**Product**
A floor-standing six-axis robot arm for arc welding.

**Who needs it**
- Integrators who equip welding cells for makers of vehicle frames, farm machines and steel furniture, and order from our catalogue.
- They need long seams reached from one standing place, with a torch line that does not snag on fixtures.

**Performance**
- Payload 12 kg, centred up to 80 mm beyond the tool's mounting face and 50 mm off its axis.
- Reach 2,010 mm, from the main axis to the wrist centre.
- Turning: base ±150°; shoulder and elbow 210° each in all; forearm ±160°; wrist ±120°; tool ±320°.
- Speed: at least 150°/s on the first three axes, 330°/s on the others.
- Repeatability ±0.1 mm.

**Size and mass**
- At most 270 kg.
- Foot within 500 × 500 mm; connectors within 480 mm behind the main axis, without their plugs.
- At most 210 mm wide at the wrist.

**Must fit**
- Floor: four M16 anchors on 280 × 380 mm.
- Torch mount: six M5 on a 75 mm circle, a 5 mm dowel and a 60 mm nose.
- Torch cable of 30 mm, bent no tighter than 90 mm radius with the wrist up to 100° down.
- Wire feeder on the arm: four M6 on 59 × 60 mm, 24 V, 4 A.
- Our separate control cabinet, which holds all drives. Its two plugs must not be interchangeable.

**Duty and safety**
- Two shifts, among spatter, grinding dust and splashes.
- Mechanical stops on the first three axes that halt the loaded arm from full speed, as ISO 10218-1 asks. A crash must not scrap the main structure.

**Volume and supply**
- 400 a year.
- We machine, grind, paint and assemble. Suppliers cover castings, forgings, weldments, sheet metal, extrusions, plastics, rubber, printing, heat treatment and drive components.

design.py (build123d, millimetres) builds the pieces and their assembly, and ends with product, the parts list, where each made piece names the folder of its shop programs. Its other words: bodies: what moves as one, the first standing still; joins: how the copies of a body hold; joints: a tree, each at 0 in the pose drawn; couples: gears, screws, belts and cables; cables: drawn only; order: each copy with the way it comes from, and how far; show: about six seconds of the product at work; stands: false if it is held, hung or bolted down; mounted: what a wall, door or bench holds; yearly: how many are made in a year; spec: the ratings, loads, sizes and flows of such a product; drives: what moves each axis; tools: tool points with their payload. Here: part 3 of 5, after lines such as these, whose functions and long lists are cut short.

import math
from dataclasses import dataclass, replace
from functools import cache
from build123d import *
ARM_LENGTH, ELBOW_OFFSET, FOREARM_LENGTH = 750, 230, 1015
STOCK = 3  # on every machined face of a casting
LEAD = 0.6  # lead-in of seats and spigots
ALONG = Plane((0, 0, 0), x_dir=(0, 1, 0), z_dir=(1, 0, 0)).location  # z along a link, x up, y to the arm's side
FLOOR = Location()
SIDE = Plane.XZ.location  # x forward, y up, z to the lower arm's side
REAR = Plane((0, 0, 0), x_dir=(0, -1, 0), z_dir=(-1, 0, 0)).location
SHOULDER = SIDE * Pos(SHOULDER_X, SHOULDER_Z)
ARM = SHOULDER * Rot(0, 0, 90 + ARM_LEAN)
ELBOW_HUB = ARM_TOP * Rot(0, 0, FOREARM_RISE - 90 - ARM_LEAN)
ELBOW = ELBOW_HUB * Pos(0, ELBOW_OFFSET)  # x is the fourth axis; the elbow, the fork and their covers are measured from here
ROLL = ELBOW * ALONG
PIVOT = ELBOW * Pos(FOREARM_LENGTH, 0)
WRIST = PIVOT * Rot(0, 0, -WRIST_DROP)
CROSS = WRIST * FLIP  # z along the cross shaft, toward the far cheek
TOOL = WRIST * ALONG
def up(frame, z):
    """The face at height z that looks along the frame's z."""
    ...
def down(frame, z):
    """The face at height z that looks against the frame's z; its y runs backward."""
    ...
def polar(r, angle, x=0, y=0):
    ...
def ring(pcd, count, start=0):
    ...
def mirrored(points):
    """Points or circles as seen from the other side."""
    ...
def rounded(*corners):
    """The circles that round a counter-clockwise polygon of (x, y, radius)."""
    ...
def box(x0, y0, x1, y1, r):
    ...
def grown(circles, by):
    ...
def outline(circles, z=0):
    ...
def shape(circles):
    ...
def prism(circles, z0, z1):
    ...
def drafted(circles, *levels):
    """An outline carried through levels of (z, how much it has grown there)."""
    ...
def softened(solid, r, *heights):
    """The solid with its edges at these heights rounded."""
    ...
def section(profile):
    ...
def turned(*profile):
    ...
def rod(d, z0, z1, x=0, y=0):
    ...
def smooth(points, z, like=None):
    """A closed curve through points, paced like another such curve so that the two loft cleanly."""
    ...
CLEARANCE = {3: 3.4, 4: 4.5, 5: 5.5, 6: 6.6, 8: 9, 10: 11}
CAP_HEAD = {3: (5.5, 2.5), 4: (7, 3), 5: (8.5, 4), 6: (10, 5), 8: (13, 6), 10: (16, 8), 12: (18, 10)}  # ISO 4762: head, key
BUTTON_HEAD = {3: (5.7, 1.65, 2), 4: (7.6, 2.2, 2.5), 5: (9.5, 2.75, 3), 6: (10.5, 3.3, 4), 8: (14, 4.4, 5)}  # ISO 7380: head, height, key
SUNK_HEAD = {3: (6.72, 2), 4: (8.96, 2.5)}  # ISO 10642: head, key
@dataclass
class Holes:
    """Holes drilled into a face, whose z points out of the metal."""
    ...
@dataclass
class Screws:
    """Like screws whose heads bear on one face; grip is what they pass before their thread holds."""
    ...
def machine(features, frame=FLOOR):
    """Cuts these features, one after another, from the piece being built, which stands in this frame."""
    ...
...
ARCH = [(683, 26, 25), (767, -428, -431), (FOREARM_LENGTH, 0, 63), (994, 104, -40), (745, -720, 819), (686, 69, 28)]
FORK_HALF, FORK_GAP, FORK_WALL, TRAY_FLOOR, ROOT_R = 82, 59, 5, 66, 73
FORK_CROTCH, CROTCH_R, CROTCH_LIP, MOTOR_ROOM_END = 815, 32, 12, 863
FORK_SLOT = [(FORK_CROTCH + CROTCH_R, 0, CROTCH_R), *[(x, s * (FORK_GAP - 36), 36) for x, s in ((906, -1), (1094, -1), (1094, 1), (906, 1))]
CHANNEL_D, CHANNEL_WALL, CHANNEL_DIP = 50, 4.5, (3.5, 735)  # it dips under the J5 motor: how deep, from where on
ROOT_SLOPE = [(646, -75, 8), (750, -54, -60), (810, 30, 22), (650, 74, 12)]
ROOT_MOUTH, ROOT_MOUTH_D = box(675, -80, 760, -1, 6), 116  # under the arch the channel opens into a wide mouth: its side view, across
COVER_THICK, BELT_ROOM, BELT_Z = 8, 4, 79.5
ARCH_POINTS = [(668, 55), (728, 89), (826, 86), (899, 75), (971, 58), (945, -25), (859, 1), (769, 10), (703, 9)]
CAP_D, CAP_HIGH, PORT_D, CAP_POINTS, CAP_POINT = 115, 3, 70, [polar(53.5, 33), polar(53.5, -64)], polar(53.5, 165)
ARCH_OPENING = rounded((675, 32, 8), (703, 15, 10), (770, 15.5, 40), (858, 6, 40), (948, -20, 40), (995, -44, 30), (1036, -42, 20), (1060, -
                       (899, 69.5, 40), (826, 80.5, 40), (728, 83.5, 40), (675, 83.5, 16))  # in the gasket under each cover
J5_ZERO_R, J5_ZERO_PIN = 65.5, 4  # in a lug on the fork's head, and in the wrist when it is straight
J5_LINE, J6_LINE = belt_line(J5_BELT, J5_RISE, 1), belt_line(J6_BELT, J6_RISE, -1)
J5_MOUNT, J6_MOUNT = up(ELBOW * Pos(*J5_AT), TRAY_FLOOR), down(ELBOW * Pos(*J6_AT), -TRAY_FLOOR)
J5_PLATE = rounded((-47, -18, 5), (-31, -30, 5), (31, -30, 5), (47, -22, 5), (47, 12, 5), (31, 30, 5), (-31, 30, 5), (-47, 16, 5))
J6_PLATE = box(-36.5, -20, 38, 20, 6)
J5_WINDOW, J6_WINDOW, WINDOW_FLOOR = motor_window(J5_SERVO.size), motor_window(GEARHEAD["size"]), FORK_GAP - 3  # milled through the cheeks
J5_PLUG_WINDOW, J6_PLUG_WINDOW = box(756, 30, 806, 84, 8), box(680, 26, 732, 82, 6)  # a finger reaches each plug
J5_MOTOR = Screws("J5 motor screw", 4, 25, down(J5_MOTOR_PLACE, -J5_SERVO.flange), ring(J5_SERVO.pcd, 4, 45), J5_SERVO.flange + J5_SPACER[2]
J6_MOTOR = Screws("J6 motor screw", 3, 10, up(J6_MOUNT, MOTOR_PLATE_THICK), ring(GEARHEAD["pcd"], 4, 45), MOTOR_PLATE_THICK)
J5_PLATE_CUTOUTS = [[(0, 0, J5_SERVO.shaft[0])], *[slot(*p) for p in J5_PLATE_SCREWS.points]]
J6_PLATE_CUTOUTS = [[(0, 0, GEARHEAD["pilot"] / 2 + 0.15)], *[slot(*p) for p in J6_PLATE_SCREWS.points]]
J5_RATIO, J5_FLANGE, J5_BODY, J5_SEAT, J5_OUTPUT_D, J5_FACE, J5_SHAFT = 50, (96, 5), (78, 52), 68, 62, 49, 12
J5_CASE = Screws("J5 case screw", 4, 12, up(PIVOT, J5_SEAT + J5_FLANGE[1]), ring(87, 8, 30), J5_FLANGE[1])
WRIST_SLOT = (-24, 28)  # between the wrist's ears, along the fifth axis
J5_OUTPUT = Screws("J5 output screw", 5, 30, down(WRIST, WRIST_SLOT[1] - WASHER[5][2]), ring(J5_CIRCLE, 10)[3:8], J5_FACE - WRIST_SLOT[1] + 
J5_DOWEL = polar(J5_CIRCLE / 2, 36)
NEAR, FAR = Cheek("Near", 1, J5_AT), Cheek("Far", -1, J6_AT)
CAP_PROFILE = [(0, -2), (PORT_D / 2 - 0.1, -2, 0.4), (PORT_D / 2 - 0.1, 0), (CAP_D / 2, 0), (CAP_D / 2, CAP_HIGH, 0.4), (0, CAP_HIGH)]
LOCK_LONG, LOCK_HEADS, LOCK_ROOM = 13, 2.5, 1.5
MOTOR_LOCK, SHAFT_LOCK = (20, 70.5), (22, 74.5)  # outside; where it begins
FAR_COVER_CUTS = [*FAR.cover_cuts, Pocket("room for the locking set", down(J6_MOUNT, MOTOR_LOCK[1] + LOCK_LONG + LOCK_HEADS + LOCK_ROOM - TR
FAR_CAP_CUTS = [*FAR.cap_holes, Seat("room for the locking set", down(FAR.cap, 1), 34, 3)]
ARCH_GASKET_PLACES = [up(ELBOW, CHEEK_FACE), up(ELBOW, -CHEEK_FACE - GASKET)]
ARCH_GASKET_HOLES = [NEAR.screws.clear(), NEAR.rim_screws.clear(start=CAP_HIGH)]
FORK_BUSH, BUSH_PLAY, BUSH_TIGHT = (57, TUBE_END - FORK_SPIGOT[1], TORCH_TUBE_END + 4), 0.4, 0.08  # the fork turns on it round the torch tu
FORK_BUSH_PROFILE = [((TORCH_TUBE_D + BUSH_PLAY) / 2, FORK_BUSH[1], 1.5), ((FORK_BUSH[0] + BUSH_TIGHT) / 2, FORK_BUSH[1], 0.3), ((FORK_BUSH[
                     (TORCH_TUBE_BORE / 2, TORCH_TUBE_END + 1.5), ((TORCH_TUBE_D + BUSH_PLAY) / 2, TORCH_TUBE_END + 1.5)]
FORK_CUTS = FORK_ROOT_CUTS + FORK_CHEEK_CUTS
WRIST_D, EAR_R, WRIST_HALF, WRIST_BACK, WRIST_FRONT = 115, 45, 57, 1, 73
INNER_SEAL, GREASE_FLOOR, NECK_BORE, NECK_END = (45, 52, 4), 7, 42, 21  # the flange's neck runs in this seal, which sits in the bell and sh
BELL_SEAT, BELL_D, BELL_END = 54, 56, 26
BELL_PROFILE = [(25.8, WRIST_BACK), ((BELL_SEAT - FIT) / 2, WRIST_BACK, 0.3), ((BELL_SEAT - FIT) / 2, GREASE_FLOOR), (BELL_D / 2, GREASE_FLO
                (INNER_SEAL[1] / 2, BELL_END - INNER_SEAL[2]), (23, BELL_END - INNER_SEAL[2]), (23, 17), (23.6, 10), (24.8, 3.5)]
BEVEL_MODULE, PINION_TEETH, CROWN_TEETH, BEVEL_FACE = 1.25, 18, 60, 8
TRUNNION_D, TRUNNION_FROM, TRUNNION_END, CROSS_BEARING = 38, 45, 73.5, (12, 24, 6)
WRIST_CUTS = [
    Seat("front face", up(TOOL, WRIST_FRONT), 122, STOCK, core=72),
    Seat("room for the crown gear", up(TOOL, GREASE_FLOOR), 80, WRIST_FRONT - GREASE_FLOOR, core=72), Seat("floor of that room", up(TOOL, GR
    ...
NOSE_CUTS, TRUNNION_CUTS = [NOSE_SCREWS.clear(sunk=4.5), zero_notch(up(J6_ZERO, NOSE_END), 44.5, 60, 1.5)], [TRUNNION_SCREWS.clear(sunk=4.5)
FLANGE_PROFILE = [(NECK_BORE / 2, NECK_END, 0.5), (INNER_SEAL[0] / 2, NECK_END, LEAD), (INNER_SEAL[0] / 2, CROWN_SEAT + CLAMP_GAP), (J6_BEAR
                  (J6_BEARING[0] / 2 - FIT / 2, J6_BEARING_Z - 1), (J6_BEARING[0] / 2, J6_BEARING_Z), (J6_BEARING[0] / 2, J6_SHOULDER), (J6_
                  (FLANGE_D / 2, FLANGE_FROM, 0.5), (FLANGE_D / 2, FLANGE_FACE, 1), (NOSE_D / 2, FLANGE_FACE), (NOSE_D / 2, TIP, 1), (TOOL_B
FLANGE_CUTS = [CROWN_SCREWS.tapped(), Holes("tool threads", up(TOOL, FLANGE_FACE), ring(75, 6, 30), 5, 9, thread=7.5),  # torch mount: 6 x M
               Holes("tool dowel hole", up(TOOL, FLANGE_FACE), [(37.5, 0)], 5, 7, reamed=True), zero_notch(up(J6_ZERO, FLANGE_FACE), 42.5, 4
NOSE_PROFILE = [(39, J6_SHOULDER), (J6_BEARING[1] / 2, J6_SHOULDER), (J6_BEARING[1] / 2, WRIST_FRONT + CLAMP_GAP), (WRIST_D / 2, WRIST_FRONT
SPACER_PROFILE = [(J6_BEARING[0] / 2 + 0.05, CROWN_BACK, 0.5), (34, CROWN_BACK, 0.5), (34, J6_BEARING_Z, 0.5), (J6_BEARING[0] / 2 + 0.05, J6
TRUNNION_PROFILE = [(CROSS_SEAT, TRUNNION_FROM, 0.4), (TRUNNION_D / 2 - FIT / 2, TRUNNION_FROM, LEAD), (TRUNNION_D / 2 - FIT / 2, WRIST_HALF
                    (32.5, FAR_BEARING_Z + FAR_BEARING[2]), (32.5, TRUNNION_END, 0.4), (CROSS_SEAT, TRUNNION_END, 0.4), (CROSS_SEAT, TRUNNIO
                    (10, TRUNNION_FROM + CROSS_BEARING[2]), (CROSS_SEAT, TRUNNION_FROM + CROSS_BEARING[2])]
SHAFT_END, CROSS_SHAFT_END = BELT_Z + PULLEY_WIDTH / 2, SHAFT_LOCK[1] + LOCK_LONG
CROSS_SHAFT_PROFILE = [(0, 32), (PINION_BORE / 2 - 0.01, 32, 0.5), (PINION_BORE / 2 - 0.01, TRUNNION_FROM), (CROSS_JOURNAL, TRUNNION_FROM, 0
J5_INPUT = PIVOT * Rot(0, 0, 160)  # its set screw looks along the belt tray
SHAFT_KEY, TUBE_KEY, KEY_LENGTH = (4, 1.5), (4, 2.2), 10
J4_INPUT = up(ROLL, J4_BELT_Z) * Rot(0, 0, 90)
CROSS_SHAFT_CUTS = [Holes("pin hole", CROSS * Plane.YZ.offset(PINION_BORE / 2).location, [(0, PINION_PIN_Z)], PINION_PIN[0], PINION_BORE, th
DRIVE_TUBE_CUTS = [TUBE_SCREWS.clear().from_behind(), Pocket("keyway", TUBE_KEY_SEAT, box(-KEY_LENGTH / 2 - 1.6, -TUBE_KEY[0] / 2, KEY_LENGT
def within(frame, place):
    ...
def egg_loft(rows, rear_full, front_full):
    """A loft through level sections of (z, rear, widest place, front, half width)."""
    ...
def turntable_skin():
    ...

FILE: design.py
@cache
def turntable_rooms():
    """The dish over the J1 reducer with the shelf's room, the motor's well, and the bore of the shoulder."""
    bore = LARGE.boss[0] / 2 - STOCK
    with BuildPart() as dish:
        revolve(section([(0, DISH_PROFILE[0][1]), *DISH_PROFILE, (bore, J1_SEAT - STOCK), (bore, DECK_Z + 2), (0, DECK_Z + 2)]), Axis.Z)
        add(prism(SHELF_ROOM, SHELF_FLOOR + STOCK, SHELF_TOP + 12))
        add([drafted([(*p, 7.5)], (CHAIN_HEAD_TOP - STOCK, 0), (SHELF_TOP, 1.5)) for p in mirrored(CHAIN_HEAD_SCREWS.points)], mode=Mode.SUBTRACT)
    return dish.part, egg_loft(WELL, 2.5, 4), SIDE * prism(WELL_TOE, -56, 56), SHOULDER * rod(2 * bore, -4, J2_SEAT + 8)


def make_turntable():
    with BuildPart() as table:
        add(turntable_skin())
        for room in turntable_rooms():
            add(room, mode=Mode.SUBTRACT)
        machine(TURNTABLE_CUTS)
    return table.part


def arm_level(z, share, inset=0):
    """The arm's outline at height z, drawn in by this share of its bevel."""
    points = []
    for k, (x, y, outer, inner) in enumerate(ARM_OUTLINE):
        before, after = [(Vector(*ARM_OUTLINE[(k + step) % len(ARM_OUTLINE)][:2]) - Vector(x, y)).normalized() for step in (-1, 1)]
        way = (after - before).normalized() * (inset + share * (outer if z > ARM_WIDEST else inner))
        points.append((x - way.Y, y + way.X))
    return smooth(points, z, ARM_OUTLINE)


@cache
def arm_skin():
    inner = Solid.make_loft([arm_level(ARM_INNER, 1), arm_level(128, 0.58, 0.5), arm_level(138, 0.22, 0.3), arm_level(ARM_WIDEST, 0)])
    outer = Solid.make_loft([arm_level(ARM_WIDEST, 0), arm_level(172, 0.05, 0.7), arm_level(192, 0.28, 1), arm_level(206, 0.62, 0.8), arm_level(ARM_OUTER, 1)])
    flanks = [face for half in (inner, outer) for face in half.faces() if abs(face.center().Z - ARM_WIDEST) > 0.01]
    curve = lambda z, y: Edge.make_spline([(u, v + y, z) for u, v in ARM_GROOVE])
    band = lambda z, half: Wire([a := curve(z, -half), Edge.make_line(a @ 1, (b := curve(z, half)) @ 1), b, Edge.make_line(b @ 0, a @ 0)])
    with BuildPart() as skin:
        add(Solid(Shell(flanks)))
        add(drafted([(0, 0, 88)], (J2_FACE - CARRIER_SEAT - STOCK, 0), (ARM_INNER + 2, 2)))
        add(drafted([(ARM_LENGTH, 0, 58)], (J3_FACE - CARRIER_SEAT - STOCK, 0), (ARM_INNER + 2, 2)))
        add([drafted(fin, (z, 0), (ARM_WIDEST - 2, 1.5)) for fin, z in STOP_FINS])
        add([Pos(ARM_LENGTH, 0) * Rot(0, 0, a) * drafted(box(TOP_R - 12, -8, TOP_R + 5, 8, 2.5), (132, -1), (ARM_WIDEST, 0), (166, -1)) for a in HUB_LUGS])
        add(Rot(0, 0, J2_ZERO_ANGLE) * drafted(ZERO_TAB, (ZERO_TAB_Z[0], -0.6), (ARM_WIDEST, 0), (ZERO_TAB_Z[1], -0.6)))
        add([drafted([(*p, 11) for p in pad], (ARM_OUTER - 1, 1), (ARM_OUTER + PAD_HIGH, -0.5)) for pad in ARM_PADS])
        add(Solid.make_loft([band(ARM_OUTER - 1.5, 1.5), band(ARM_OUTER + 1, 3.5)], ruled=True), mode=Mode.SUBTRACT)
    return skin.part


@cache
def arm_room():
    """Both recesses, and the hollow between them through which the harness runs."""
    levels = [(ARM_INNER + ARM_WALL, 0.72), (140, 0.24), (160, 0.03), (180, 0.15), (196, 0.42), (ARM_OUTER - ARM_WALL, 0.85)]
    with BuildPart() as room:
        add(Solid.make_loft([arm_level(z, share, ARM_WALL + 1) for z, share in levels]))
        add([prism(box(-160, -160, 40, 160, 5), 100, 230), prism(box(ARM_LENGTH - 30, -160, 900, 160, 5), 100, 230)], mode=Mode.SUBTRACT)
        add([prism(grown(recess, ARM_WALL - 1), 100, 230) for recess in (LOW_RECESS, TOP_RECESS)], mode=Mode.SUBTRACT)
        add([prism(grown(fin, 1.8), 100, RECESS_FLOOR - 2) for fin, _ in STOP_FINS], mode=Mode.SUBTRACT)
        for recess, clamp in ((LOW_RECESS, LOW_CLAMP), (TOP_RECESS, TOP_CLAMP)):
            add(drafted(recess, (RECESS_FLOOR + 2, -4), (ARM_OUTER - 3, -1.5), (ARM_OUTER + 1, 2)))
            add(within(ARM, clamp) * Plane.YZ.location * prism(box(-24, 10, 24, 61, 14), -75, -20))
    return room.part


def make_lower_arm():
    with BuildPart() as arm:
        add(arm_skin())
        add(arm_room(), mode=Mode.SUBTRACT)
        machine(ARM_CUTS, ARM)
    return arm.part

@cache
def elbow_skin():
    top = SIDE_BOX_TOP + STOCK
    with BuildPart() as skin:
        add(ALONG * turned((0, BARREL[0][1]), *BARREL, (0, BARREL[-1][1])))
        add(softened(drafted(NECK, (NECK_FAR, -1.2), (0, 0), (NECK_NEAR, -1.2)), 9, NECK_FAR, NECK_NEAR))
        add(drafted(SIDE_BOX, (0, 3.2), (top, 0)))
        add(drafted(box(BARREL_REAR - STOCK + 0.5, -62, 150, 62, 2), (0, 3), (top - 1, 0)))  # boss of the socket plate
        add(softened(drafted(box(126, -119, 228, -50, 16), (0, 1), (70, -1)), 13, 70))
        add(drafted([(0, -ELBOW_OFFSET, 82)], (NECK_NEAR - 2, 1), (J3_SEAT + STOCK, 0)))
        add([drafted([(*p, 15)], (20, 0.6), (J3_POST_SEAT + STOCK, 0)) for p in J3_POSTS])
        add(drafted([(*p, 6) for p in J3_POSTS], (20, 0.6), (J3_POST_SEAT - 1, 0)))  # rib between the posts' bosses
        add(within(ELBOW, ELBOW_HUB) * Rot(0, 0, J3_ZERO_ANGLE + 90) * drafted(ZERO_LUG, (ZERO_LUG_Z[0], -0.4), (0, 0), (ZERO_LUG_Z[1], -0.8)))
        add(drafted([(*p, 11) for p in NECK_PAD], (20, 1.5), (NECK_NEAR + PAD_HIGH, 0)))
        add([drafted(box(x - 9, 60, x + 9, FEEDER_TOP + STOCK, 3), (-44, -1), (0, 0), (44, -1)) for x in FEEDER_RIBS])
        add(drafted([(*LEAD_OUTLET, 21)], (LEAD_OUTLET_FACE - STOCK, 0), (-1, 2.5)))
    return skin.part


@cache
def elbow_rooms():
    """The barrel's room with the side box, the pocket in the neck and the bore of the hub."""
    bore = [(PLATE_D / 2 - STOCK, BARREL_REAR - 12), (PLATE_D / 2 - STOCK, PLATE_FRONT - STOCK), (60, PLATE_FRONT - STOCK), (60, 165), (78, 171), (76, J4_WALL - 2, 4), (J4_PILOT_D / 2 - STOCK, J4_WALL - 2),
            (J4_PILOT_D / 2 - STOCK, J4_SEAT + STOCK), (J4_CASE_D / 2 - 2, J4_SEAT + STOCK), (J4_CASE_D / 2 - 2, J4_STEP + 2), (J4_RING_D / 2 - 2, J4_STEP + 2), (J4_RING_D / 2 - 2, BARREL_FRONT + 8)]
    with BuildPart() as bay:
        add(prism(grown(SIDE_BOX, -6), 69, SIDE_BOX_TOP + 8))
        add([rod(16, 60, 170, x, y) for x, y in COVER_SCREWS.points], mode=Mode.SUBTRACT)
        add([prism(box(118, -90, 140, 70, 2), 60, 170), prism(box(178, 36, 222, 70, 5), 118, JUNCTION[4] + 2)], mode=Mode.SUBTRACT)
        add(prism(box(130, -54, PLATE_FRONT + 14, 70, 4), 60, J4_SPAN + 30), mode=Mode.SUBTRACT)  # leaves the ledges for the J4 motor plate
    with BuildPart() as room:
        add(ALONG * turned((0, bore[0][1]), *bore, (0, bore[-1][1])))
        add(bay.part)
        add([ALONG * prism(box(-half, 30, half, 146, 5), BARREL_REAR - 12, z) for half, z in ((48, PLATE_FRONT - STOCK), (33, 172))])
        add(prism(box(168, -77, 224, 40, 10), 10, 75))
    hub = SMALL.boss[0] / 2
    with BuildPart() as pocket:
        add([drafted(NECK_POCKET, (NECK_FAR - 1, 1), (NECK_NEAR - 14, -1)), drafted(box(146, -109, 216, -94, 6), (10, 0), (58, -1))])
        add([rod(POST_SHANK[0] + 12, J3_POST_SEAT - POST_SHANK[1] - 9, NECK_NEAR, *p) for p in J3_POSTS], mode=Mode.SUBTRACT)
    return room.part, pocket.part, Pos(0, -ELBOW_OFFSET) * turned((0, NECK_FAR - 5), (hub + 13, NECK_FAR - 5), (hub + 10, 12), (hub - STOCK, 17), (hub - STOCK, J3_SEAT + 8), (0, J3_SEAT + 8))


def make_elbow_housing():
    with BuildPart() as housing:
        add(elbow_skin())
        add(elbow_rooms(), mode=Mode.SUBTRACT)
        machine(ELBOW_CUTS, ELBOW)
    return housing.part


@cache
def tube_skin():
    with BuildPart() as skin:
        with BuildSketch(Plane.XZ):
            add(shape(TUBE))
        revolve(axis=Axis.Z)
    return skin.part


def tube_room():
    return turned((0, TUBE_ROOM[0][1]), *TUBE_ROOM, (0, TUBE_ROOM[-1][1]))


def make_forearm_tube():
    with BuildPart() as tube:
        add(tube_skin())
        add(tube_room(), mode=Mode.SUBTRACT)
        machine(TUBE_CUTS, ROLL)
    return tube.part


@cache
def fork_skin():
    half, start = FORK_HALF + STOCK, TUBE_END - FORK_SPIGOT[1] - STOCK
    with BuildPart() as root:
        add(ALONG * rod(2 * ROOT_R, start, 745))
        add(drafted(ROOT_SLOPE, (-half, -1.5), (0, 0.5), (half, -1.5)), mode=Mode.INTERSECT)
    with BuildPart() as skin:
        add(drafted(ARCH, (-half, -0.8), (0, 1), (half, -0.8)))
        add(root.part)
        add(drafted(box(FOREARM_LENGTH + 55, -6, FOREARM_LENGTH + J5_ZERO_R + 5, 6, 4), (-half, 0), (0, 1.6), (half, 0)))  # lugs of the zero hole
    return skin.part


def tray_outline():
    return grown(ARCH, -FORK_WALL - 1)


def trumpet(r, lip, start, mouth, end):
    """A round way that flares by a quarter circle into its mouth, and runs on so wide."""
    with BuildPart() as way:
        with BuildSketch(Plane.XZ):
            with BuildLine():
                Polyline((r + lip, mouth), (r + lip, end), (0, end), (0, start), (r, start), (r, mouth - lip))
                RadiusArc((r, mouth - lip), (r + lip, mouth), lip)
            make_face()
        revolve(axis=Axis.Z)
    return way.part


@cache
def fork_rooms():
    """The motors' room with both belt trays, and the torch line's channel with the gap between the cheeks."""
    floor, top = TRAY_FLOOR + 2, FORK_HALF + 8
    with BuildPart() as tray:
        add(prism(tray_outline(), floor, top))
        add([rod(11, 60, 95, x, y) for x, y in ARCH_POINTS], mode=Mode.SUBTRACT)
        add([rod(13, 60, 95, FOREARM_LENGTH + x * 1.02, y * 1.02) for x, y in CAP_POINTS], mode=Mode.SUBTRACT)
        add(rod(90, 60, 74, FOREARM_LENGTH), mode=Mode.SUBTRACT)
    dip, level = CHANNEL_DIP
    ramp = lambda d, start: ALONG * Solid.make_loft([outline([(y, 0, d / 2)], x) for x, y in ((start, 0), (level, -dip))])
    mouth = lambda wall: Pos(0, -dip) * ALONG * trumpet(CHANNEL_D / 2 + wall, CROTCH_LIP - wall, level, FORK_CROTCH - wall, 880)
    with BuildPart() as room:
        add(prism(grown(ARCH, -FORK_WALL), -FORK_GAP, FORK_GAP))
        add([prism(box(MOTOR_ROOM_END, -100, 1100, 120, 5), -70, 70), prism(box(640, -100, 670, 120, 5), -70, 70), Rot(-90, 0, 0) * prism(grown(FORK_SLOT, FORK_WALL), -90, 115)], mode=Mode.SUBTRACT)
        add([ramp(CHANNEL_D + 2 * CHANNEL_WALL, FORK_BUSH[2]), mouth(CHANNEL_WALL), prism(box(640, -20, 694, 22, 5), -70, 70)], mode=Mode.SUBTRACT)
        add(Pos(0, -dip) * ALONG * rod(CHANNEL_D + 2 * (CROTCH_LIP + FORK_WALL), FORK_CROTCH - CHANNEL_WALL, 880), mode=Mode.SUBTRACT)
        add([tray.part, tray.part.mirror(Plane.XY)])
        add([within(ELBOW, mount) * prism(grown(window, -STOCK), -16, 9) for mount, window in ((J5_MOUNT, J5_WINDOW), (J6_MOUNT, J6_WINDOW))])
        add([prism(grown(J6_PLUG_WINDOW, -STOCK), 50, 75), prism(J5_PLUG_WINDOW, -75, -50)])
    with BuildPart() as gap:
        add(prism(ROOT_MOUTH, -FORK_HALF, FORK_HALF))
        add(ALONG * rod(ROOT_MOUTH_D, TUBE_END, FORK_CROTCH), mode=Mode.INTERSECT)
        add(Rot(-90, 0, 0) * prism(FORK_SLOT, -90, 115))
        add([ALONG * rod(CHANNEL_D - 5, TUBE_END - 12, FORK_BUSH[2] + 5), ramp(CHANNEL_D, FORK_BUSH[2] + 2), mouth(0)])
        add(Rot(-90, 0, 0) * prism(box(level + 2, -CHANNEL_D / 2 + 0.2, FORK_CROTCH + 40, CHANNEL_D / 2 - 0.2, 10), -40, -dip))
        add(rod(72, -76, 76, FOREARM_LENGTH))
    return room.part, gap.part


def make_fork():
    with BuildPart() as fork:
        add(fork_skin())
        for room in fork_rooms():
            add(room, mode=Mode.SUBTRACT)
        machine(FORK_CUTS, ELBOW)
    return fork.part


@cache
def wrist_skin():
    half, r = WRIST_HALF + STOCK, WRIST_D / 2
    with BuildPart() as skin:
        add(Rot(90, 0, 0) * Rot(0, 0, 180) * rod(2 * EAR_R, -half, half))
        revolve(section([(0, WRIST_BACK - STOCK), (46.5, WRIST_BACK - STOCK), (r, 40), (r, WRIST_FRONT + STOCK), (0, WRIST_FRONT + STOCK)]), Axis.Z)
    return skin.part


@cache
def wrist_room():
    """The grease room of the bevel gears, and the slot between the ears."""
    back, floor = WRIST_BACK - STOCK, GREASE_FLOOR + STOCK
    with BuildPart() as room:
        revolve(section([(0, back - 4), (BELL_SEAT / 2 - STOCK, back - 4), (BELL_SEAT / 2 - STOCK, floor), (37, floor), (37, WRIST_FRONT + 8), (0, WRIST_FRONT + 8)]), Axis.Z)
        add(prism(box(-60, WRIST_SLOT[0] + STOCK, 60, WRIST_SLOT[1] - STOCK, 3), -EAR_R - 8, back + 0.5))
    return room.part


def make_wrist_body():
    with BuildPart() as body:
        add(wrist_skin())
        add(wrist_room(), mode=Mode.SUBTRACT)
        machine(WRIST_CUTS, TOOL)
    return body.part


# ---------------------------------------------------------------- turned pieces
def turned_piece(profile, features=(), frame=FLOOR):
    with BuildPart() as piece:
        revolve(section(profile), Axis.Z)
        machine(features, frame)
    return piece.part


def motor_flange_profile(c):
    """Centres the reducer on one side and the motor on the other, and holds the input seal."""
    pilot, room = c.motor_z + c.servo.pilot[1] + 1, -c.pilot - GREASE_ROOM
    return [(c.servo.pilot[0] / 2, c.motor_z, LEAD), (c.boss[0] / 2 - FIT / 2, c.motor_z, LEAD), (c.boss[0] / 2 - FIT / 2, -c.plate), (c.flange[0] / 2, -c.plate, 0.5), (c.flange[0] / 2, 0, 0.5), (c.body[0] / 2, 0, 1), (c.body[0] / 2, room),
            (c.seal[0] / 2 + 3, room), (c.seal[0] / 2 + 3, pilot + c.seal[2] + 0.3), (c.seal[1] / 2, pilot + c.seal[2] + 0.3), (c.seal[1] / 2, pilot, LEAD), (c.servo.pilot[0] / 2, pilot)]


def motor_flange_cuts(c):
    return [c.holding("case screw", FLOOR).clear(start=c.flange[1]), c.motor_screws("motor screw", FLOOR).tapped(), c.grease_ports(FLOOR)]


@cache
def make_large_motor_flange():
    return turned_piece(motor_flange_profile(LARGE), motor_flange_cuts(LARGE))


def make_small_motor_flange():
    return turned_piece(motor_flange_profile(SMALL), motor_flange_cuts(SMALL))


def pin_profile(d, inside, outside):
    """A plain pin, pressed to the floor of a socket whose mouth is at z = 0."""
    return [(0, -inside), ((d + TIGHT) / 2, -inside, 1), ((d + TIGHT) / 2, outside, 1), (0, outside)]


def make_stop_pin():
    return turned_piece(pin_profile(*STOP_PIN))


def make_j2_stop_post():
    return turned_piece(pin_profile(*J2_POST))


@cache
def make_stop_post():
    return turned_piece(POST_PROFILE)


def make_crush_cup():
    return turned_piece(CUP_PROFILE, CUP_CUTS)


def make_drive_tube():
    return turned_piece(DRIVE_TUBE_PROFILE, DRIVE_TUBE_CUTS, ROLL)


def make_j4_bearing_plate():
    return turned_piece(BEARING_PLATE_PROFILE, BEARING_PLATE_CUTS, ROLL)


def make_guard_tube():
    with BuildPart() as channel:
        add(rod(GUARD_COLLAR - 2 * GUARD_WALL, GUARD_END - 1, GUARD_NOSE + 1))
        add(ALONG * prism(GUARD_CHANNEL_OUTLINE, 0, GUARD_COLLAR), mode=Mode.INTERSECT)
    with BuildPart() as guard:
        add(rod(GUARD_COLLAR, GUARD_END, GUARD_NOSE))
        add(prism(box(0, -GUARD_CHANNEL / 2 - 2, GUARD_COLLAR, GUARD_CHANNEL / 2 + 2, 1), GUARD_END, GUARD_NOSE), mode=Mode.INTERSECT)
        add([rod(GUARD_D, GUARD_END, GUARD_NOSE), *[rod(GUARD_COLLAR, z, z + GUARD_FLARE) for z in (GUARD_END, GUARD_NOSE - GUARD_FLARE)]])
        add(prism(GUARD_ARM, GUARD_END, GUARD_END + GUARD_ARM_THICK))
        add(turned((0, GUARD_END), (GUARD_BORE / 2 + 1, GUARD_END), (GUARD_BORE / 2, GUARD_END + 3), (GUARD_BORE / 2, GUARD_NOSE), (0, GUARD_NOSE)), mode=Mode.SUBTRACT)
        add(channel.part, mode=Mode.SUBTRACT)
        machine([LEAD_CLAMP_SCREWS.clear(depth=GUARD_ARM_THICK)], ROLL)
    return guard.part


def make_fork_bush():
    return turned_piece(FORK_BUSH_PROFILE)


def make_torch_tube():
    with BuildPart() as tube:
        with BuildSketch(Plane.XY.offset(REAR_COVER_END)):
            Circle(TORCH_TUBE_D / 2)
            Circle(TORCH_TUBE_BORE / 2, mode=Mode.SUBTRACT)
        extrude(amount=TORCH_TUBE_LENGTH)
    return tube.part


def make_rear_cover():
    return turned_piece(REAR_COVER_PROFILE, REAR_COVER_CUTS, ROLL)


def make_guide_sleeve():
    return turned_piece(SLEEVE_PROFILE, SLEEVE_CUTS, ROLL)


def make_near_cap():
    return turned_piece(CAP_PROFILE, NEAR.cap_holes, NEAR.cap)


def make_far_cap():
    return turned_piece(CAP_PROFILE, FAR_CAP_CUTS, FAR.cap)


def make_trunnion():
    return turned_piece(TRUNNION_PROFILE, TRUNNION_CUTS, CROSS)


def make_cross_shaft():
    return turned_piece(CROSS_SHAFT_PROFILE, CROSS_SHAFT_CUTS, CROSS)


def make_tool_flange():
    return turned_piece(FLANGE_PROFILE, FLANGE_CUTS, TOOL)


def make_cable_bell():
    return turned_piece(BELL_PROFILE)


def make_nose_ring():
    return turned_piece(NOSE_PROFILE, NOSE_CUTS, TOOL)


def make_gear_spacer():
    return turned_piece(SPACER_PROFILE)


# ---------------------------------------------------------------- plates and covers
def plate(circles, thick, frame, cutouts=(), features=(), edge=0):
    """A flat piece that lies on z = 0 of its frame."""
    with BuildPart() as piece:
        with BuildSketch():
            add(shape(circles))
            for cutout in cutouts:
                add(shape(cutout), mode=Mode.SUBTRACT)
        extrude(amount=thick)
        if edge:
            fillet(piece.edges().group_by(Axis.Z)[-1], edge)
        machine(features, frame)
    return piece.part


STOP_PLATE_SIDE = [(STOP_FOOT[0] / 2, STOP_PLATE[1], 5.5), (STOP_FOOT[0] / 2, STOP_PLATE[1] + STOP_FOOT[1], 5.5), (STOP_PLATE[0] / 2, STOP_PLATE[1] + STOP_FOOT[1], 0.6), (STOP_PLATE[0] / 2, STOP_PLATE[2], 1)]
STOP_PLATE_OUTLINE = rounded(*STOP_PLATE_SIDE, *[(-x, y, r) for x, y, r in reversed(STOP_PLATE_SIDE)])
BRACKET_PLACE = up(SIDE, PAD_SIDE)
LID_GASKET_PLACE, LID_PLACE, SIDE_GASKET_PLACE = up(FLOOR, SHELF_TOP), up(FLOOR, SHELF_TOP + SQUEEZED), up(ELBOW, SIDE_RIM)
PLATE_GASKET_PLACE, REAR_PLATE_PLACE, REAR_GASKET_PLACE = down(ROLL, BARREL_REAR), down(ROLL, BARREL_REAR - SQUEEZED), down(ROLL, REAR_PLATE_Z)
REAR_GASKET, REAR_GASKET_BORE = [REAR_PLATE[0]], [(0, 0, 73)]
GLAND_PLATE_PLACE, BOX_GASKET_PLACE = up(REAR, -BOX_X), up(REAR, -BOX_END)
COVER_EDGE = 3


def make_stop_plate():
    return plate(STOP_PLATE_OUTLINE, STOP_PLATE[3], STOP_PLATE_PLACE)


def make_stop_cover():
    return plate(STOP_COVER, STOP_COVER_THICK, STOP_COVER_PLACE, features=[STOP_SCREWS.clear()])


def make_gland_plate():
    return plate(GLAND_PLATE, GLAND_PLATE_THICK, GLAND_PLATE_PLACE, GLAND_CUTOUTS, GLAND_PLATE_HOLES)


def make_box_gasket():
    return plate(GLAND_PLATE, GASKET, BOX_GASKET_PLACE, [WINDOW], BOX_GASKET_HOLES)


def make_panel_gasket():
    return plate(PANEL_OUTLINE, GASKET, BOX_MOUTH, [BOX_OPENING], [PANEL_SCREWS.clear()])


def make_battery_gasket():
    return plate(HATCH_OUTLINE, GASKET, HATCH, [HATCH_WINDOW], [HATCH_SCREWS.clear()])


def make_lid_gasket():
    return plate(LID, GASKET, LID_GASKET_PLACE, [SHELF_ROOM], LID_GASKET_HOLES)


def make_side_gasket():
    return plate(SIDE_BOX, GASKET, SIDE_GASKET_PLACE, [SIDE_OPENING], [COVER_SCREWS.clear()])


def make_socket_plate_gasket():
    return plate(REAR_PLATE, GASKET, PLATE_GASKET_PLACE, [REAR_OPENING], REAR_GASKET_HOLES)


def make_rear_cover_gasket():
    return plate(REAR_GASKET, GASKET, REAR_GASKET_PLACE, [REAR_GASKET_BORE], [REAR_SCREWS.clear()])


@cache
def make_arch_gasket():
    return plate(NEAR.outline, GASKET, ARCH_GASKET_PLACES[0], [ARCH_OPENING], ARCH_GASKET_HOLES)


def make_battery_cover():
    return plate(HATCH_OUTLINE, PANEL_THICK, HATCH_COVER, features=HATCH_HOLES)


def make_connector_panel():
    return plate(PANEL_OUTLINE, PANEL_THICK, PANEL, PANEL_CUTOUTS, PANEL_HOLES)


def make_shelf_lid():
    return plate(LID, LID_THICK, LID_PLACE, features=[LID_SCREWS.clear()])

def make_clamp_bracket():
    return plate(BRACKET, BRACKET_THICK, BRACKET_PLACE, features=BRACKET_HOLES)


def make_shoulder_cap():
    return plate(LOW_CAP, CAP_THICK, LOW_CAP_PLACE, features=[LOW_CAP_SCREWS.clear()])


def make_elbow_cap():
    return plate(TOP_CAP, CAP_THICK, TOP_CAP_PLACE, features=[TOP_CAP_SCREWS.clear()])


def make_j4_motor_plate():
    return plate(J4_PLATE, MOTOR_PLATE_THICK, J4_MOUNT, J4_PLATE_CUTOUTS, [J4_MOTOR.tapped(MOTOR_PLATE_THICK)])


def make_socket_plate():
    return plate(REAR_PLATE, REAR_PLATE_THICK, REAR_PLATE_PLACE, REAR_PLATE_CUTOUTS, REAR_PLATE_HOLES)


def make_j5_motor_plate():
    return plate(J5_PLATE, MOTOR_PLATE_THICK, J5_MOUNT, J5_PLATE_CUTOUTS, [J5_MOTOR.tapped(MOTOR_PLATE_THICK)])


def make_j6_motor_plate():
    return plate(J6_PLATE, MOTOR_PLATE_THICK, J6_MOUNT, J6_PLATE_CUTOUTS, [J6_MOTOR.clear()])


def make_near_arch_cover():
    return plate(NEAR.outline, COVER_THICK, up(NEAR.frame, FORK_HALF), features=NEAR.cover_cuts, edge=COVER_EDGE)


def make_far_arch_cover():
    return plate(FAR.outline, COVER_THICK, up(FAR.frame, FORK_HALF), features=FAR_COVER_CUTS, edge=COVER_EDGE)


def make_battery_board():
    wide, long, thick = BOARD_SIZE
    return plate(box(-wide / 2, -long / 2, wide / 2, long / 2, BOARD_CORNER), thick, BOARD, [[(x, y, 1.6)] for x, y in BOARD_HOLES] + [[(x, y, 1.3)] for x, y in HOLDER_PEGS])


def side_cover_wells():
    """For its screws."""
    seat = SIDE_RIM + COVER_SCREWS.grip
    return [Pos(*p) * turned((0, SIDE_BOX_TOP), (2.25, SIDE_BOX_TOP), (2.35, seat), (3.8, seat), (4.3, SIDE_COVER_TOP + 3), (0, SIDE_COVER_TOP + 3)) for p in COVER_SCREWS.points]


def cover_hood(wall=0):
    """The hood over the harness, or its hollow."""
    low, high = SIDE_BOX_TOP, SIDE_COVER_TOP + HOOD_RISE - wall
    with BuildPart() as hood:
        add(HARNESS_ENTRY * drafted(COVER_HOOD, (low, 1 - wall), (high, -wall)))
        add(drafted(SIDE_BOX, (low, -HOOD_INSET - wall), (high, -HOOD_INSET - 1 - wall)), mode=Mode.INTERSECT)
    return hood.part


def side_cover_skin():
    x, y, wide, high = GATE_LAND
    with BuildPart() as skin:
        add(softened(drafted(SIDE_BOX, (SIDE_BOX_TOP, 0), (SIDE_COVER_TOP, -8)), 8, SIDE_COVER_TOP))
        add(cover_hood())
        add(prism(box(x - wide / 2, y, x + wide / 2, y + SIDE_COVER_WALL, 0.5), SIDE_BOX_TOP, SIDE_BOX_TOP + high))
    return skin.part


def side_cover_room():
    """Its hollow, less the screws' bosses, and the notch for the harness."""
    low, high, wall = SIDE_BOX_TOP, SIDE_COVER_TOP, SIDE_COVER_WALL
    with BuildPart() as room:
        add(softened(drafted(SIDE_BOX, (low - 1, -wall), (high - wall, -7.5 - wall)), 5, high - wall))
        add(cover_hood(wall))
        add([drafted([(*p, 6.2)], (low - 2, 0), (high, 0.6)) for p in COVER_SCREWS.points], mode=Mode.SUBTRACT)
        add(HARNESS_ENTRY * drafted(box(-NOTCH_WIDE / 2, -40, NOTCH_WIDE / 2, NOTCH_END, NOTCH_CORNER), (low - 1, 0), (high + 5, -NOTCH_DRAFT)))
    return room.part


def make_side_cover():
    with BuildPart() as cover:
        add(side_cover_skin())
        add(side_cover_room(), mode=Mode.SUBTRACT)
        add(side_cover_wells(), mode=Mode.SUBTRACT)
    return cover.part


# ---------------------------------------------------------------- bought: fasteners, seals and bearings
PLAY = 0.05  # between the moving parts of a bought unit
GREASE_PLUG = (8, 8, 12, 3)  # DIN 908 M8 x 1: thread, length, collar, its height


def hexagon(across, z0, z1):
    return Solid.extrude(Face(Wire.make_polygon([(*p, z0) for p in ring(across / math.cos(math.pi / 6), 6)])), (0, 0, z1 - z0))


@cache
def make_screw(standard, m, length):
    r = m / 2
    if standard == "ISO4762":
        (wide, key), top = CAP_HEAD[m], m
        head = [(r, 0), (wide / 2, 0), (wide / 2, top, 0.1 * m)]
    elif standard == "ISO7380":
        wide, top, key = BUTTON_HEAD[m]
        head = [(r, 0), (wide / 2, 0), (wide / 2, 0.15 * top), (0.44 * wide, 0.45 * top), (0.34 * wide, 0.78 * top), (0.62 * key, top)]
    elif standard == "ISO10642":
        (wide, key), top = SUNK_HEAD[m], 0
        head = [(r, r - wide / 2), (wide / 2, 0)]
    else:
        key, top, head = m / 2, 0, [(r, 0)]
    with BuildPart() as screw:
        revolve(section([(0, -length), (r, -length, 0.1 * m), *head, (0, top)]), Axis.Z)
        add(hexagon(key, top - 0.4 * m, top), mode=Mode.SUBTRACT)
    return screw.part


@cache
def make_diamond_pin(d, length, shank):
    """Pressed in by its round shank. The head bears on two lands along y and is relieved along x, toward the spigot."""
    r, head, neck, land = (d + P6) / 2, (d - FIT) / 2, shank - DIAMOND_NECK, DIAMOND_LAND / 2
    with BuildPart() as pin:
        revolve(section([(0, 0), (r, 0, 0.1 * d), (r, neck), (head, neck), (head, length, 0.1 * d), (0, length)]), Axis.Z)
        with BuildSketch(Plane.XY.offset(neck)):
            Polygon((land, r), (0.6 * r, 0), (land, -r), (d, -r), (d, r), align=None)
            mirror(about=Plane.YZ)
        extrude(amount=length - neck, mode=Mode.SUBTRACT)
    return pin.part


def diamond_pin(face, at):
    """Half of it stands out of this face."""
    return face * Pos(*at, -PIN[1] / 2) * Rot(0, 0, math.degrees(math.atan2(at[1], at[0]))) * make_diamond_pin(*PIN, PIN[1] / 2)


@cache
def make_ring(bore, outside, thick):
    return turned_piece([(bore / 2, 0), (outside / 2, 0), (outside / 2, thick), (bore / 2, thick)])


@cache
def make_parallel_key():
    with BuildPart() as key:
        Box(KEY_LENGTH, TUBE_KEY[0], TUBE_KEY[0], align=(Align.CENTER, Align.CENTER, Align.MIN))
        chamfer(key.edges(), 0.2)
    return key.part


def make_spring_pin(d, length):
    with BuildPart() as pin:
        revolve(section([(0.3 * d, 0), (d / 2, 0, 0.3), (d / 2, length, 0.3), (0.3 * d, length)]), Axis.Z)
        Box(d, 0.3, length, align=(Align.MIN, Align.CENTER, Align.MIN), mode=Mode.SUBTRACT)
    return pin.part


@cache
def make_o_ring(bore, cord=CORD):
    with BuildPart() as o_ring:
        Torus((bore + cord) / 2, cord / 2)
    return o_ring.part


@cache
def make_grease_plug():
    d, length, collar, high = GREASE_PLUG
    with BuildPart() as plug:
        revolve(section([(0, -length), (d / 2, -length, 0.7), (d / 2, 0), (collar / 2, 0), (collar / 2, high, 0.5), (0, high)]), Axis.Z)
        add(hexagon(4, high - 4, high), mode=Mode.SUBTRACT)
    return plug.part


def make_drain_fitting(d, spanner, high, tail=0):
    """A screwed end of the drain hose. The outer one has a tail for the hose, and its shut screw cap is drawn as one with it"""
    with BuildPart() as fitting:
        revolve(section([(0, -GREASE_PLUG[1]), (d / 2, -GREASE_PLUG[1], 0.7), (d / 2, 0), (spanner / 2 - 1, 0), (spanner / 2 - 1, high, 0.8), (0, high)]), Axis.Z)
        add(hexagon(spanner, 0, 4))
        if tail:
            add(rod(DRAIN_HOSE - 2, -GREASE_PLUG[1] - tail, 0))
        add(rod(4, -GREASE_PLUG[1] - tail, high - 2 * bool(tail)), mode=Mode.SUBTRACT)
    return fitting.part


@cache
def make_stop_pad():
    with BuildPart() as pad:
        Box(*STOP_PAD, align=(Align.CENTER, Align.CENTER, Align.MIN))
        chamfer(pad.edges().group_by(Axis.Z)[-1], 0.8)
    return pad.part


@cache
def make_lip_seal(shaft, outside, width):
    """Its air side lies on z = 0."""
    r, room = shaft / 2, (outside - shaft) / 2
    shell = [(0.93, 0), (1, 0.1), (1, 0.9), (0.93, 1), (0.76, 1), (0.72, 0.95), (0.72, 0.28)]
    lip = [(0.3, 0.28), (0.25, 0.42), (0.36, 0.6), (0.36, 0.88), (0.3, 0.95), (0.23, 0.95), (0, 0.72), (0.2, 0.28), (0.22, 0)]
    return turned_piece([(r + a * room, b * width) for a, b in shell] + [(r + a * width, b * width) for a, b in lip])


@cache
def make_bearing_ring(bore, outside, width, outer):
    """The row of balls or crossed rollers is drawn as a ridge on the inner ring"""
    r, side = (bore + outside) / 4 - 0.05 * (outside - bore) + 2 * PLAY * outer, 0.14 * (outside - bore)
    race = [(r, 0), (r, width / 2 - side), (r + side, width / 2), (r, width / 2 + side), (r, width)]
    seat = outside / 2 if outer else bore / 2
    return turned_piece([*race, (seat, width, 0.3), (seat, 0, 0.3)])


# ---------------------------------------------------------------- bought: servos
def servo_core(s, play=0):
    """What turns in a servo: shaft, magnets, brake disc and encoder disc."""
    r, profile = s.shaft[0] / 2 + play, []
    for across, front, rear in ((0.55, -s.flange - 6, 8 - s.stator), (0.62, -s.stator - 0.3 * s.brake, -s.stator - 0.45 * s.brake), (0.5, 0.5 * s.encoder - s.length, 0.45 * s.encoder - s.length)):
        profile += [(r, front + play), (across * s.size / 2 + play, front + play), (across * s.size / 2 + play, rear - play), (r, rear - play)]
    return turned((0, s.shaft[1]), (r, s.shaft[1], 0.5), *profile, (r, 6 - s.length - play), (0, 6 - s.length - play))


def servo_case(s, z0, z1):
    """A length of the housing, its corners scalloped for the flange screws."""
    with BuildPart() as case:
        with BuildSketch(Plane.XY.offset(z0)):
            Rectangle(s.size, s.size)
            Rectangle(s.pcd, s.pcd, rotation=45, mode=Mode.INTERSECT)
            with PolarLocations(s.pcd / 2, 4, 45):
                Circle(s.screw + 0.5, mode=Mode.SUBTRACT)
        extrude(amount=z1 - z0)
        chamfer(case.edges().filter_by(GeomType.LINE).group_by(Axis.Z)[0].filter_by(lambda e: e.length > s.size / 3), 0.01 * s.size)
    return case.part


def round_plug(s, mouth, root):
    """A round socket with its coupling nut, on a square foot."""
    (x, z), r = mouth, 0.11 * s.size
    place, long = Pos(x, 0, z) * ALONG, -x - root
    return [place * turned((0, 0), (0.8 * r, 0), (0.8 * r, 0.3 * long), (r, 0.3 * long), (r, 0.6 * long), (0, 0.6 * long)), place * prism(box(-1.25 * r, -1.25 * r, 1.25 * r, 1.25 * r, 3), 0.55 * long, long + 2)]


def flange_holes(s):
    return Holes("flange holes", FLOOR, ring(s.pcd, 4, 45), CLEARANCE[s.screw], s.flange)


@cache
def make_stator(s):
    with BuildPart() as stator:
        with BuildSketch():
            Rectangle(s.size, s.size)
            Circle(0.65 * s.size, mode=Mode.INTERSECT)
        extrude(amount=-s.flange)
        add(servo_case(s, -s.stator, -s.flange))
        revolve(section([(0, 0), (s.pilot[0] / 2 - FIT / 2, 0), (s.pilot[0] / 2 - FIT / 2, s.pilot[1], 0.5), (0, s.pilot[1])]), Axis.Z)
        if s.large:
            add(round_plug(s, s.plugs[0], s.size / 2))
        add(servo_core(s, PLAY), mode=Mode.SUBTRACT)
        machine([flange_holes(s)])
    return stator.part


@cache
def make_brake(s):
    with BuildPart() as brake:
        add(servo_case(s, -s.stator - s.brake, -s.stator))
        add(servo_core(s, PLAY), mode=Mode.SUBTRACT)
    return brake.part


@cache
def make_encoder(s):
    half, (x, z), (long, wide, high) = 0.42 * s.size, s.plugs[-1], SMALL_PLUG
    with BuildPart() as encoder:
        add(softened(prism(box(-half, -half, half, half, 0.25 * s.size), -s.length, s.encoder - s.length), 0.03 * s.size, -s.length))
        if s.large:
            add(round_plug(s, (x, z), half))
        else:
            with Locations((x, 0, z)):
                Box(*(long, wide, high) if s.plug_behind else (high, wide, wide), align=(Align.MIN, Align.CENTER, Align.CENTER))
        add(servo_core(s, PLAY), mode=Mode.SUBTRACT)
    return encoder.part


def fitted_key(d, key, z0, z1):
    """The round-ended key that comes in a bought shaft, along its x."""
    return Plane.YZ.location * prism(box(-key[0] / 2, z0, key[0] / 2, z1, key[0] / 2 - 0.1), 0, d / 2 + key[1])


def draw_thread(s):
    return Holes("thread for the draw bolt", up(FLOOR, s.shaft[1]), [(0, 0)], 6, 18, thread=16)


@cache
def make_rotor(s):
    d, long = s.shaft
    with BuildPart() as rotor:
        add(servo_core(s))
        if s.key:
            add(fitted_key(d, s.key, 10, long - 1))
        if s.large:
            machine([draw_thread(s)])
    return rotor.part


def gearhead_carrier(play=0):
    (d, long), rear = GEARHEAD["shaft"], 6 - GEARHEAD["length"] - play
    return turned((0, rear), (14 + play, rear), (14 + play, play - 10), (d / 2 + play, play - 10), (d / 2 + play, long, 0.5), (0, long))


def make_gearhead_case():
    half, long = GEARHEAD["size"] / 2, GEARHEAD["length"]
    with BuildPart() as case:
        add(prism(box(-half, -half, half, half, 5), -long, 0))
        add(rod(GEARHEAD["pilot"] - FIT, 0, 2))
        add([gearhead_carrier(PLAY), rod(J6_SERVO.pilot[0], -long, J6_SERVO.pilot[1] + 0.5 - long), rod(J6_SERVO.shaft[0] + 2, -long, -10)], mode=Mode.SUBTRACT)
        machine([J6_MOTOR.tapped()], J6_MOUNT)
    return case.part


def make_gearhead_output():
    with BuildPart() as output:
        add(gearhead_carrier())
        add(rod(J6_SERVO.shaft[0] + 1, -40, J6_SERVO.shaft[1] + 0.5 - GEARHEAD["length"]), mode=Mode.SUBTRACT)
    return output.part


# ---------------------------------------------------------------- bought: reducers
def main_bearings(c, r):
    """The two angular-contact rows between case and carrier, from the motor's side outward, drawn as ridges"""
    return [p for z in (4, c.body[1] - 14) for p in ((r, z - 4), (r + 4, z), (r, z + 4))]


@cache
def make_reducer_case(c):
    bore, pilot, groove = c.carrier[0] / 2 + PLAY, c.body[0] / 2 - FIT / 2, [-c.pilot / 2 + s * GROOVE[0] / 2 for s in (-1, 1)]
    profile = [(bore, -c.pilot), (pilot, -c.pilot, LEAD), (pilot, groove[0]), (c.body[0] / 2 - GROOVE[1], groove[0]), (c.body[0] / 2 - GROOVE[1], groove[1]), (pilot, groove[1]), (pilot, 0),
               (c.flange[0] / 2, 0, 0.5), (c.flange[0] / 2, c.flange[1], 0.5), (pilot, c.flange[1]), (pilot, c.body[1], 1), (bore, c.body[1]), *main_bearings(c, bore)[::-1]]
    return turned_piece(profile, [c.holding("case screw", FLOOR).clear(depth=c.flange[1])])


def carrier_holes(c):
    face, (pcd, count, m) = up(FLOOR, c.carrier[1]), c.output_screws
    return [Holes("output threads", face, ring(pcd, count, 180 / count), m, 2 * m + 2, thread=2 * m), c.dowel_hole(face)]


@cache
def make_reducer_carrier(c):
    r, top, hub = c.carrier[0] / 2 - FIT / 2, c.carrier[1], c.seal[0] / 2 + 1
    groove = [(FACE_RING / 2 + GROOVE[0], top), (FACE_RING / 2 + GROOVE[0], top - GROOVE[1]), (FACE_RING / 2, top - GROOVE[1]), (FACE_RING / 2, top)]
    return turned_piece([(hub, 1 - c.pilot), (r, 1 - c.pilot), *main_bearings(c, r), (r, top, LEAD), *groove, (13, top), (13, 18), (hub, 18)], carrier_holes(c))


@cache
def make_input_gear(c):
    """Keyed and drawn onto the motor's shaft; the lip seal runs on its hub. The drive reverses, so the keyway is DIN 6885 JS9 and bears on both flanks."""
    bore, hub, rear, tip = c.servo.shaft[0] / 2 + FIT / 2, c.seal[0] / 2, c.motor_z + c.servo.pilot[1] + 0.5, c.motor_z + c.servo.shaft[1]
    wide, high = c.servo.key
    with BuildPart() as gear:
        revolve(section([(bore, rear, 0.5), (hub, rear, 1), (hub, 16, 1.5), (12, 16), (12, INPUT_TIP, 1), (3.3, INPUT_TIP), (3.3, tip), (bore, tip)]), Axis.Z)
        add(prism(box(0, -wide / 2, bore + high + 0.3, wide / 2, 0.2), rear, tip), mode=Mode.SUBTRACT)
    return gear.part


J4_CASE_THREADS, J4_INPUT_THREADS = [J4_CASE.tapped()], [TUBE_SCREWS.tapped(7.5)]
J4_OUTPUT_THREADS = [ROOT_SCREWS.tapped(), Holes("dowel hole", up(ROLL, J4_FACE), [ROOT_DOWEL], PIN[0], PIN[1] / 2)]
J5_OUTPUT_THREADS = [J5_OUTPUT.tapped(), Holes("dowel hole", down(WRIST, J5_FACE), mirrored([J5_DOWEL]), PIN[0], PIN[1] / 2 + 0.5)]


def j4_race(play=0):
    """The unit's row of crossed rollers is drawn as a ridge"""
    r, z = J4_ROW[0] / 2 + play, J4_ROW[1]
    return [(r - 2, z - 4), (r + 2, z), (r - 2, z + 4), (r - 2, 292 + play)]


def make_j4_circular_spline():
    return turned_piece([(39.05, J4_WALL), (J4_PILOT_D / 2 - FIT / 2, J4_WALL, LEAD), (J4_PILOT_D / 2 - FIT / 2, J4_SEAT), (J4_CASE_D / 2, J4_SEAT, 0.5), (J4_CASE_D / 2, J4_STEP - 1, 0.5), (J4_ROW[0] / 2 - 2, J4_STEP - 1),
                         *j4_race(), (47.1, 292), (47.1, 244), (39.05, 244)], J4_CASE_THREADS, ROLL)


def make_j4_flexspline():
    """The cup with the outer ring of the unit's crossed-roller bearing."""
    return turned_piece([(J4_BORE / 2, 293), (45.05, 293), (45.05, 247), (47.05, 247), (47.05, 292.1), *j4_race(0.1)[::-1], (J4_ROW[0] / 2 - 1.9, J4_STEP), (J4_RING_D / 2, J4_STEP, 0.5), (J4_RING_D / 2, J4_FACE, 0.5),
                         (J4_SPIGOT_D / 2 - FIT / 2, J4_FACE), (J4_SPIGOT_D / 2 - FIT / 2, J4_NOSE, LEAD), (J4_BORE / 2, J4_NOSE, 0.5)], J4_OUTPUT_THREADS, ROLL)


def make_j4_wave_generator():
    across, z = J4_COLLAR
    return turned_piece([(J4_BORE / 2, z + 2.5), (J4_RECESS_D / 2, z + 2.5), (J4_RECESS_D / 2, z), (across / 2, z, 0.5), (across / 2, J4_WALL - 0.1), (39, J4_WALL - 0.1), (39, 248), (45, 248), (45, 260), (39, 260), (39, 292.9), (J4_BORE / 2, 292.9)],
                        J4_INPUT_THREADS, ROLL)


def make_j5_circular_spline():
    bore, body, top = J5_OUTPUT_D / 2 + PLAY, J5_BODY[0] / 2 - FIT / 2, J5_SEAT + J5_FLANGE[1]
    return turned_piece([(bore, J5_BODY[1]), (body, J5_BODY[1], LEAD), (body, J5_SEAT), (J5_FLANGE[0] / 2, J5_SEAT, 0.3), (J5_FLANGE[0] / 2, top, 0.3), (J5_SHAFT / 2 + PLAY, top), (J5_SHAFT / 2 + PLAY, 70), (bore, 70), (bore, 59), (bore + 2.5, 56.5), (bore, 54)],
                        [J5_CASE.clear()], PIVOT)


def make_j5_flexspline():
    r = J5_OUTPUT_D / 2 - FIT / 2
    return turned_piece([(0, J5_FACE), (r, J5_FACE, LEAD), (r, 54), (r + 2.5, 56.5), (r, 59), (r, 69.5), (29, 69.5), (29, 60.9), (0, 60.9)], J5_OUTPUT_THREADS, WRIST)


def make_j5_wave_generator():
    with BuildPart() as generator:
        revolve(section([(0, 61), (28.95, 61), (28.95, 68), (10, 68), (10, 69.9), (J5_SHAFT / 2, 69.9), (J5_SHAFT / 2, SHAFT_END, 0.5), (0, SHAFT_END)]), Axis.Z)
        add(fitted_key(J5_SHAFT, SHAFT_KEY, SHAFT_END - KEY_LENGTH - 0.5, SHAFT_END - 0.5))
    return generator.part


# ---------------------------------------------------------------- bought: belts, pulleys and the bevel set
@dataclass
class Pulley:
    """A steel pulley. The large ones have no outer flange, so that the belt slips on from the side."""
    name: str
    belt: Belt
    line: Location
    large: bool
    bore: float

    def __post_init__(self):
        self.place, self.radius = self.belt.pulley(self.line, self.large), self.belt.radii[self.large]


@dataclass
class ClampedPulley(Pulley):
    """A cone locking set clamps it to its shaft, and its grooves leave the belt no play."""
    lock: tuple  # outside; where it begins
    hubs: list  # across, from, to

    @property
    def lock_place(self):
        return up(self.place, self.lock[1] - BELT_Z)


@dataclass
class KeyedPulley(Pulley):
    """It has a set screw over its key, which looks along the x of seat."""
    seat: Location
    key: tuple
    screw: tuple

    def __post_init__(self):
        super().__post_init__()
        at = lambda r: self.seat * Plane.YZ.offset(r).location
        (m, length), tip = self.screw, self.bore / 2 + self.key[1]
        self.set_screw = Screws(self.name + " screw", m, length, at(tip + length), [(0, 0)], 0, "ISO4026")
        self.hole = Holes("set screw", at(self.radius), [(0, 0)], m, self.radius - self.bore / 2 + 1, thread=self.radius - tip)


KEYED_PULLEYS = J4_SMALL, J4_LARGE, J5_SMALL, J5_LARGE = [
    KeyedPulley("J4 motor pulley", J4_BELT, J4_LINE, False, J4_SERVO.shaft[0], up(J4_MOUNT, PLATE_FRONT - J4_BELT_Z), J4_SERVO.key, (4, 6)),
    KeyedPulley("J4 pulley", J4_BELT, J4_LINE, True, J4_PULLEY_BORE, J4_INPUT, TUBE_KEY, (4, 4)),
    KeyedPulley("J5 motor pulley", J5_BELT, J5_LINE, False, J5_SERVO.shaft[0], up(J5_MOUNT, BELT_Z - TRAY_FLOOR), J5_SERVO.key, (3, 3)),
    KeyedPulley("J5 pulley", J5_BELT, J5_LINE, True, J5_SHAFT, up(J5_INPUT, BELT_Z), SHAFT_KEY, (4, 8))]
J6_SMALL = ClampedPulley("J6 motor pulley", J6_BELT, J6_LINE, False, GEARHEAD["shaft"][0], MOTOR_LOCK, [(27, MOTOR_LOCK[1], BELT_Z)])
J6_LARGE = ClampedPulley("J6 pulley", J6_BELT, J6_LINE, True, CROSS_BEARING[0], SHAFT_LOCK, [(14.5, TRUNNION_END, BELT_Z), (31, BELT_Z, CROSS_SHAFT_END)])


def tooth(belt, play=0):
    """The corners of one tooth: along the pitch line, and out from it."""
    _, land, depth, width = belt.form
    return [(s * (share * width + play), -land - deep) for s, share, deep in ((-1, 0.5, 0), (-1, 0.3, depth + play), (1, 0.3, depth + play), (1, 0.5, 0))]


def make_belt(belt):
    with BuildPart() as band:
        with BuildSketch():
            add(shape([(0, 0, belt.radii[0] + belt.form[0]), (belt.centres, 0, belt.radii[1] + belt.form[0])]))
            Polygon(*[belt.point((k + 0.5) * belt.pitch + s, out) for k in range(belt.teeth) for s, out in tooth(belt)], align=None, mode=Mode.SUBTRACT)
        extrude(amount=BELT_WIDTH / 2, both=True)
    return band.part


def pulley_blank(p, play):
    count, half = p.belt.large if p.large else p.belt.small, PULLEY_WIDTH / 2
    with BuildPart() as blank:
        with BuildSketch():
            Polygon(*[polar(p.radius + out, math.degrees((k * p.belt.pitch + s) / p.radius)) for k in range(count) for s, out in tooth(p.belt, play)], align=None)
        extrude(amount=half, both=True)
        add([rod(2 * p.radius + 4, z, z + 0.8) for z in ((-half,) if p.large else (-half, half - 0.8))])
    return blank.part


def make_keyed_pulley(p):
    with BuildPart() as pulley:
        add(pulley_blank(p, 0.1))
        add(rod(p.bore + FIT, -20, 20), mode=Mode.SUBTRACT)
        add(within(p.place, p.seat) * prism(box(0, -(p.key[0] + FIT) / 2, p.bore / 2 + p.key[1] + 0.2, (p.key[0] + FIT) / 2, 0.1), -20, 20), mode=Mode.SUBTRACT)
        machine([p.hole], p.place)
    return pulley.part


def make_clamped_pulley(p):
    with BuildPart() as pulley:
        add(pulley_blank(p, 0))
        add([rod(d, z0 - BELT_Z, z1 - BELT_Z) for d, z0, z1 in p.hubs])
        add([rod(p.bore + FIT, -20, 20), rod(p.lock[0], p.lock[1] - BELT_Z, 20)], mode=Mode.SUBTRACT)
    return pulley.part


def make_locking_set(p):
    """Its two slit cones and their four screws are drawn as one, tightened"""
    with BuildPart() as lock:
        add(make_ring(p.bore, p.lock[0], LOCK_LONG))
        for x, y in ring((p.bore + p.lock[0]) / 2, 4):
            add(rod(4.5, LOCK_LONG, LOCK_LONG + LOCK_HEADS, x, y))
            add(Pos(x, y) * hexagon(2, LOCK_LONG + 1, LOCK_LONG + LOCK_HEADS), mode=Mode.SUBTRACT)
    return lock.part


CONE_LENGTH = BEVEL_MODULE * math.hypot(PINION_TEETH, CROWN_TEETH) / 2
BACKLASH = 0.02  # the lapped set is brought to this by the gear spacer: 2 arcmin at the flange
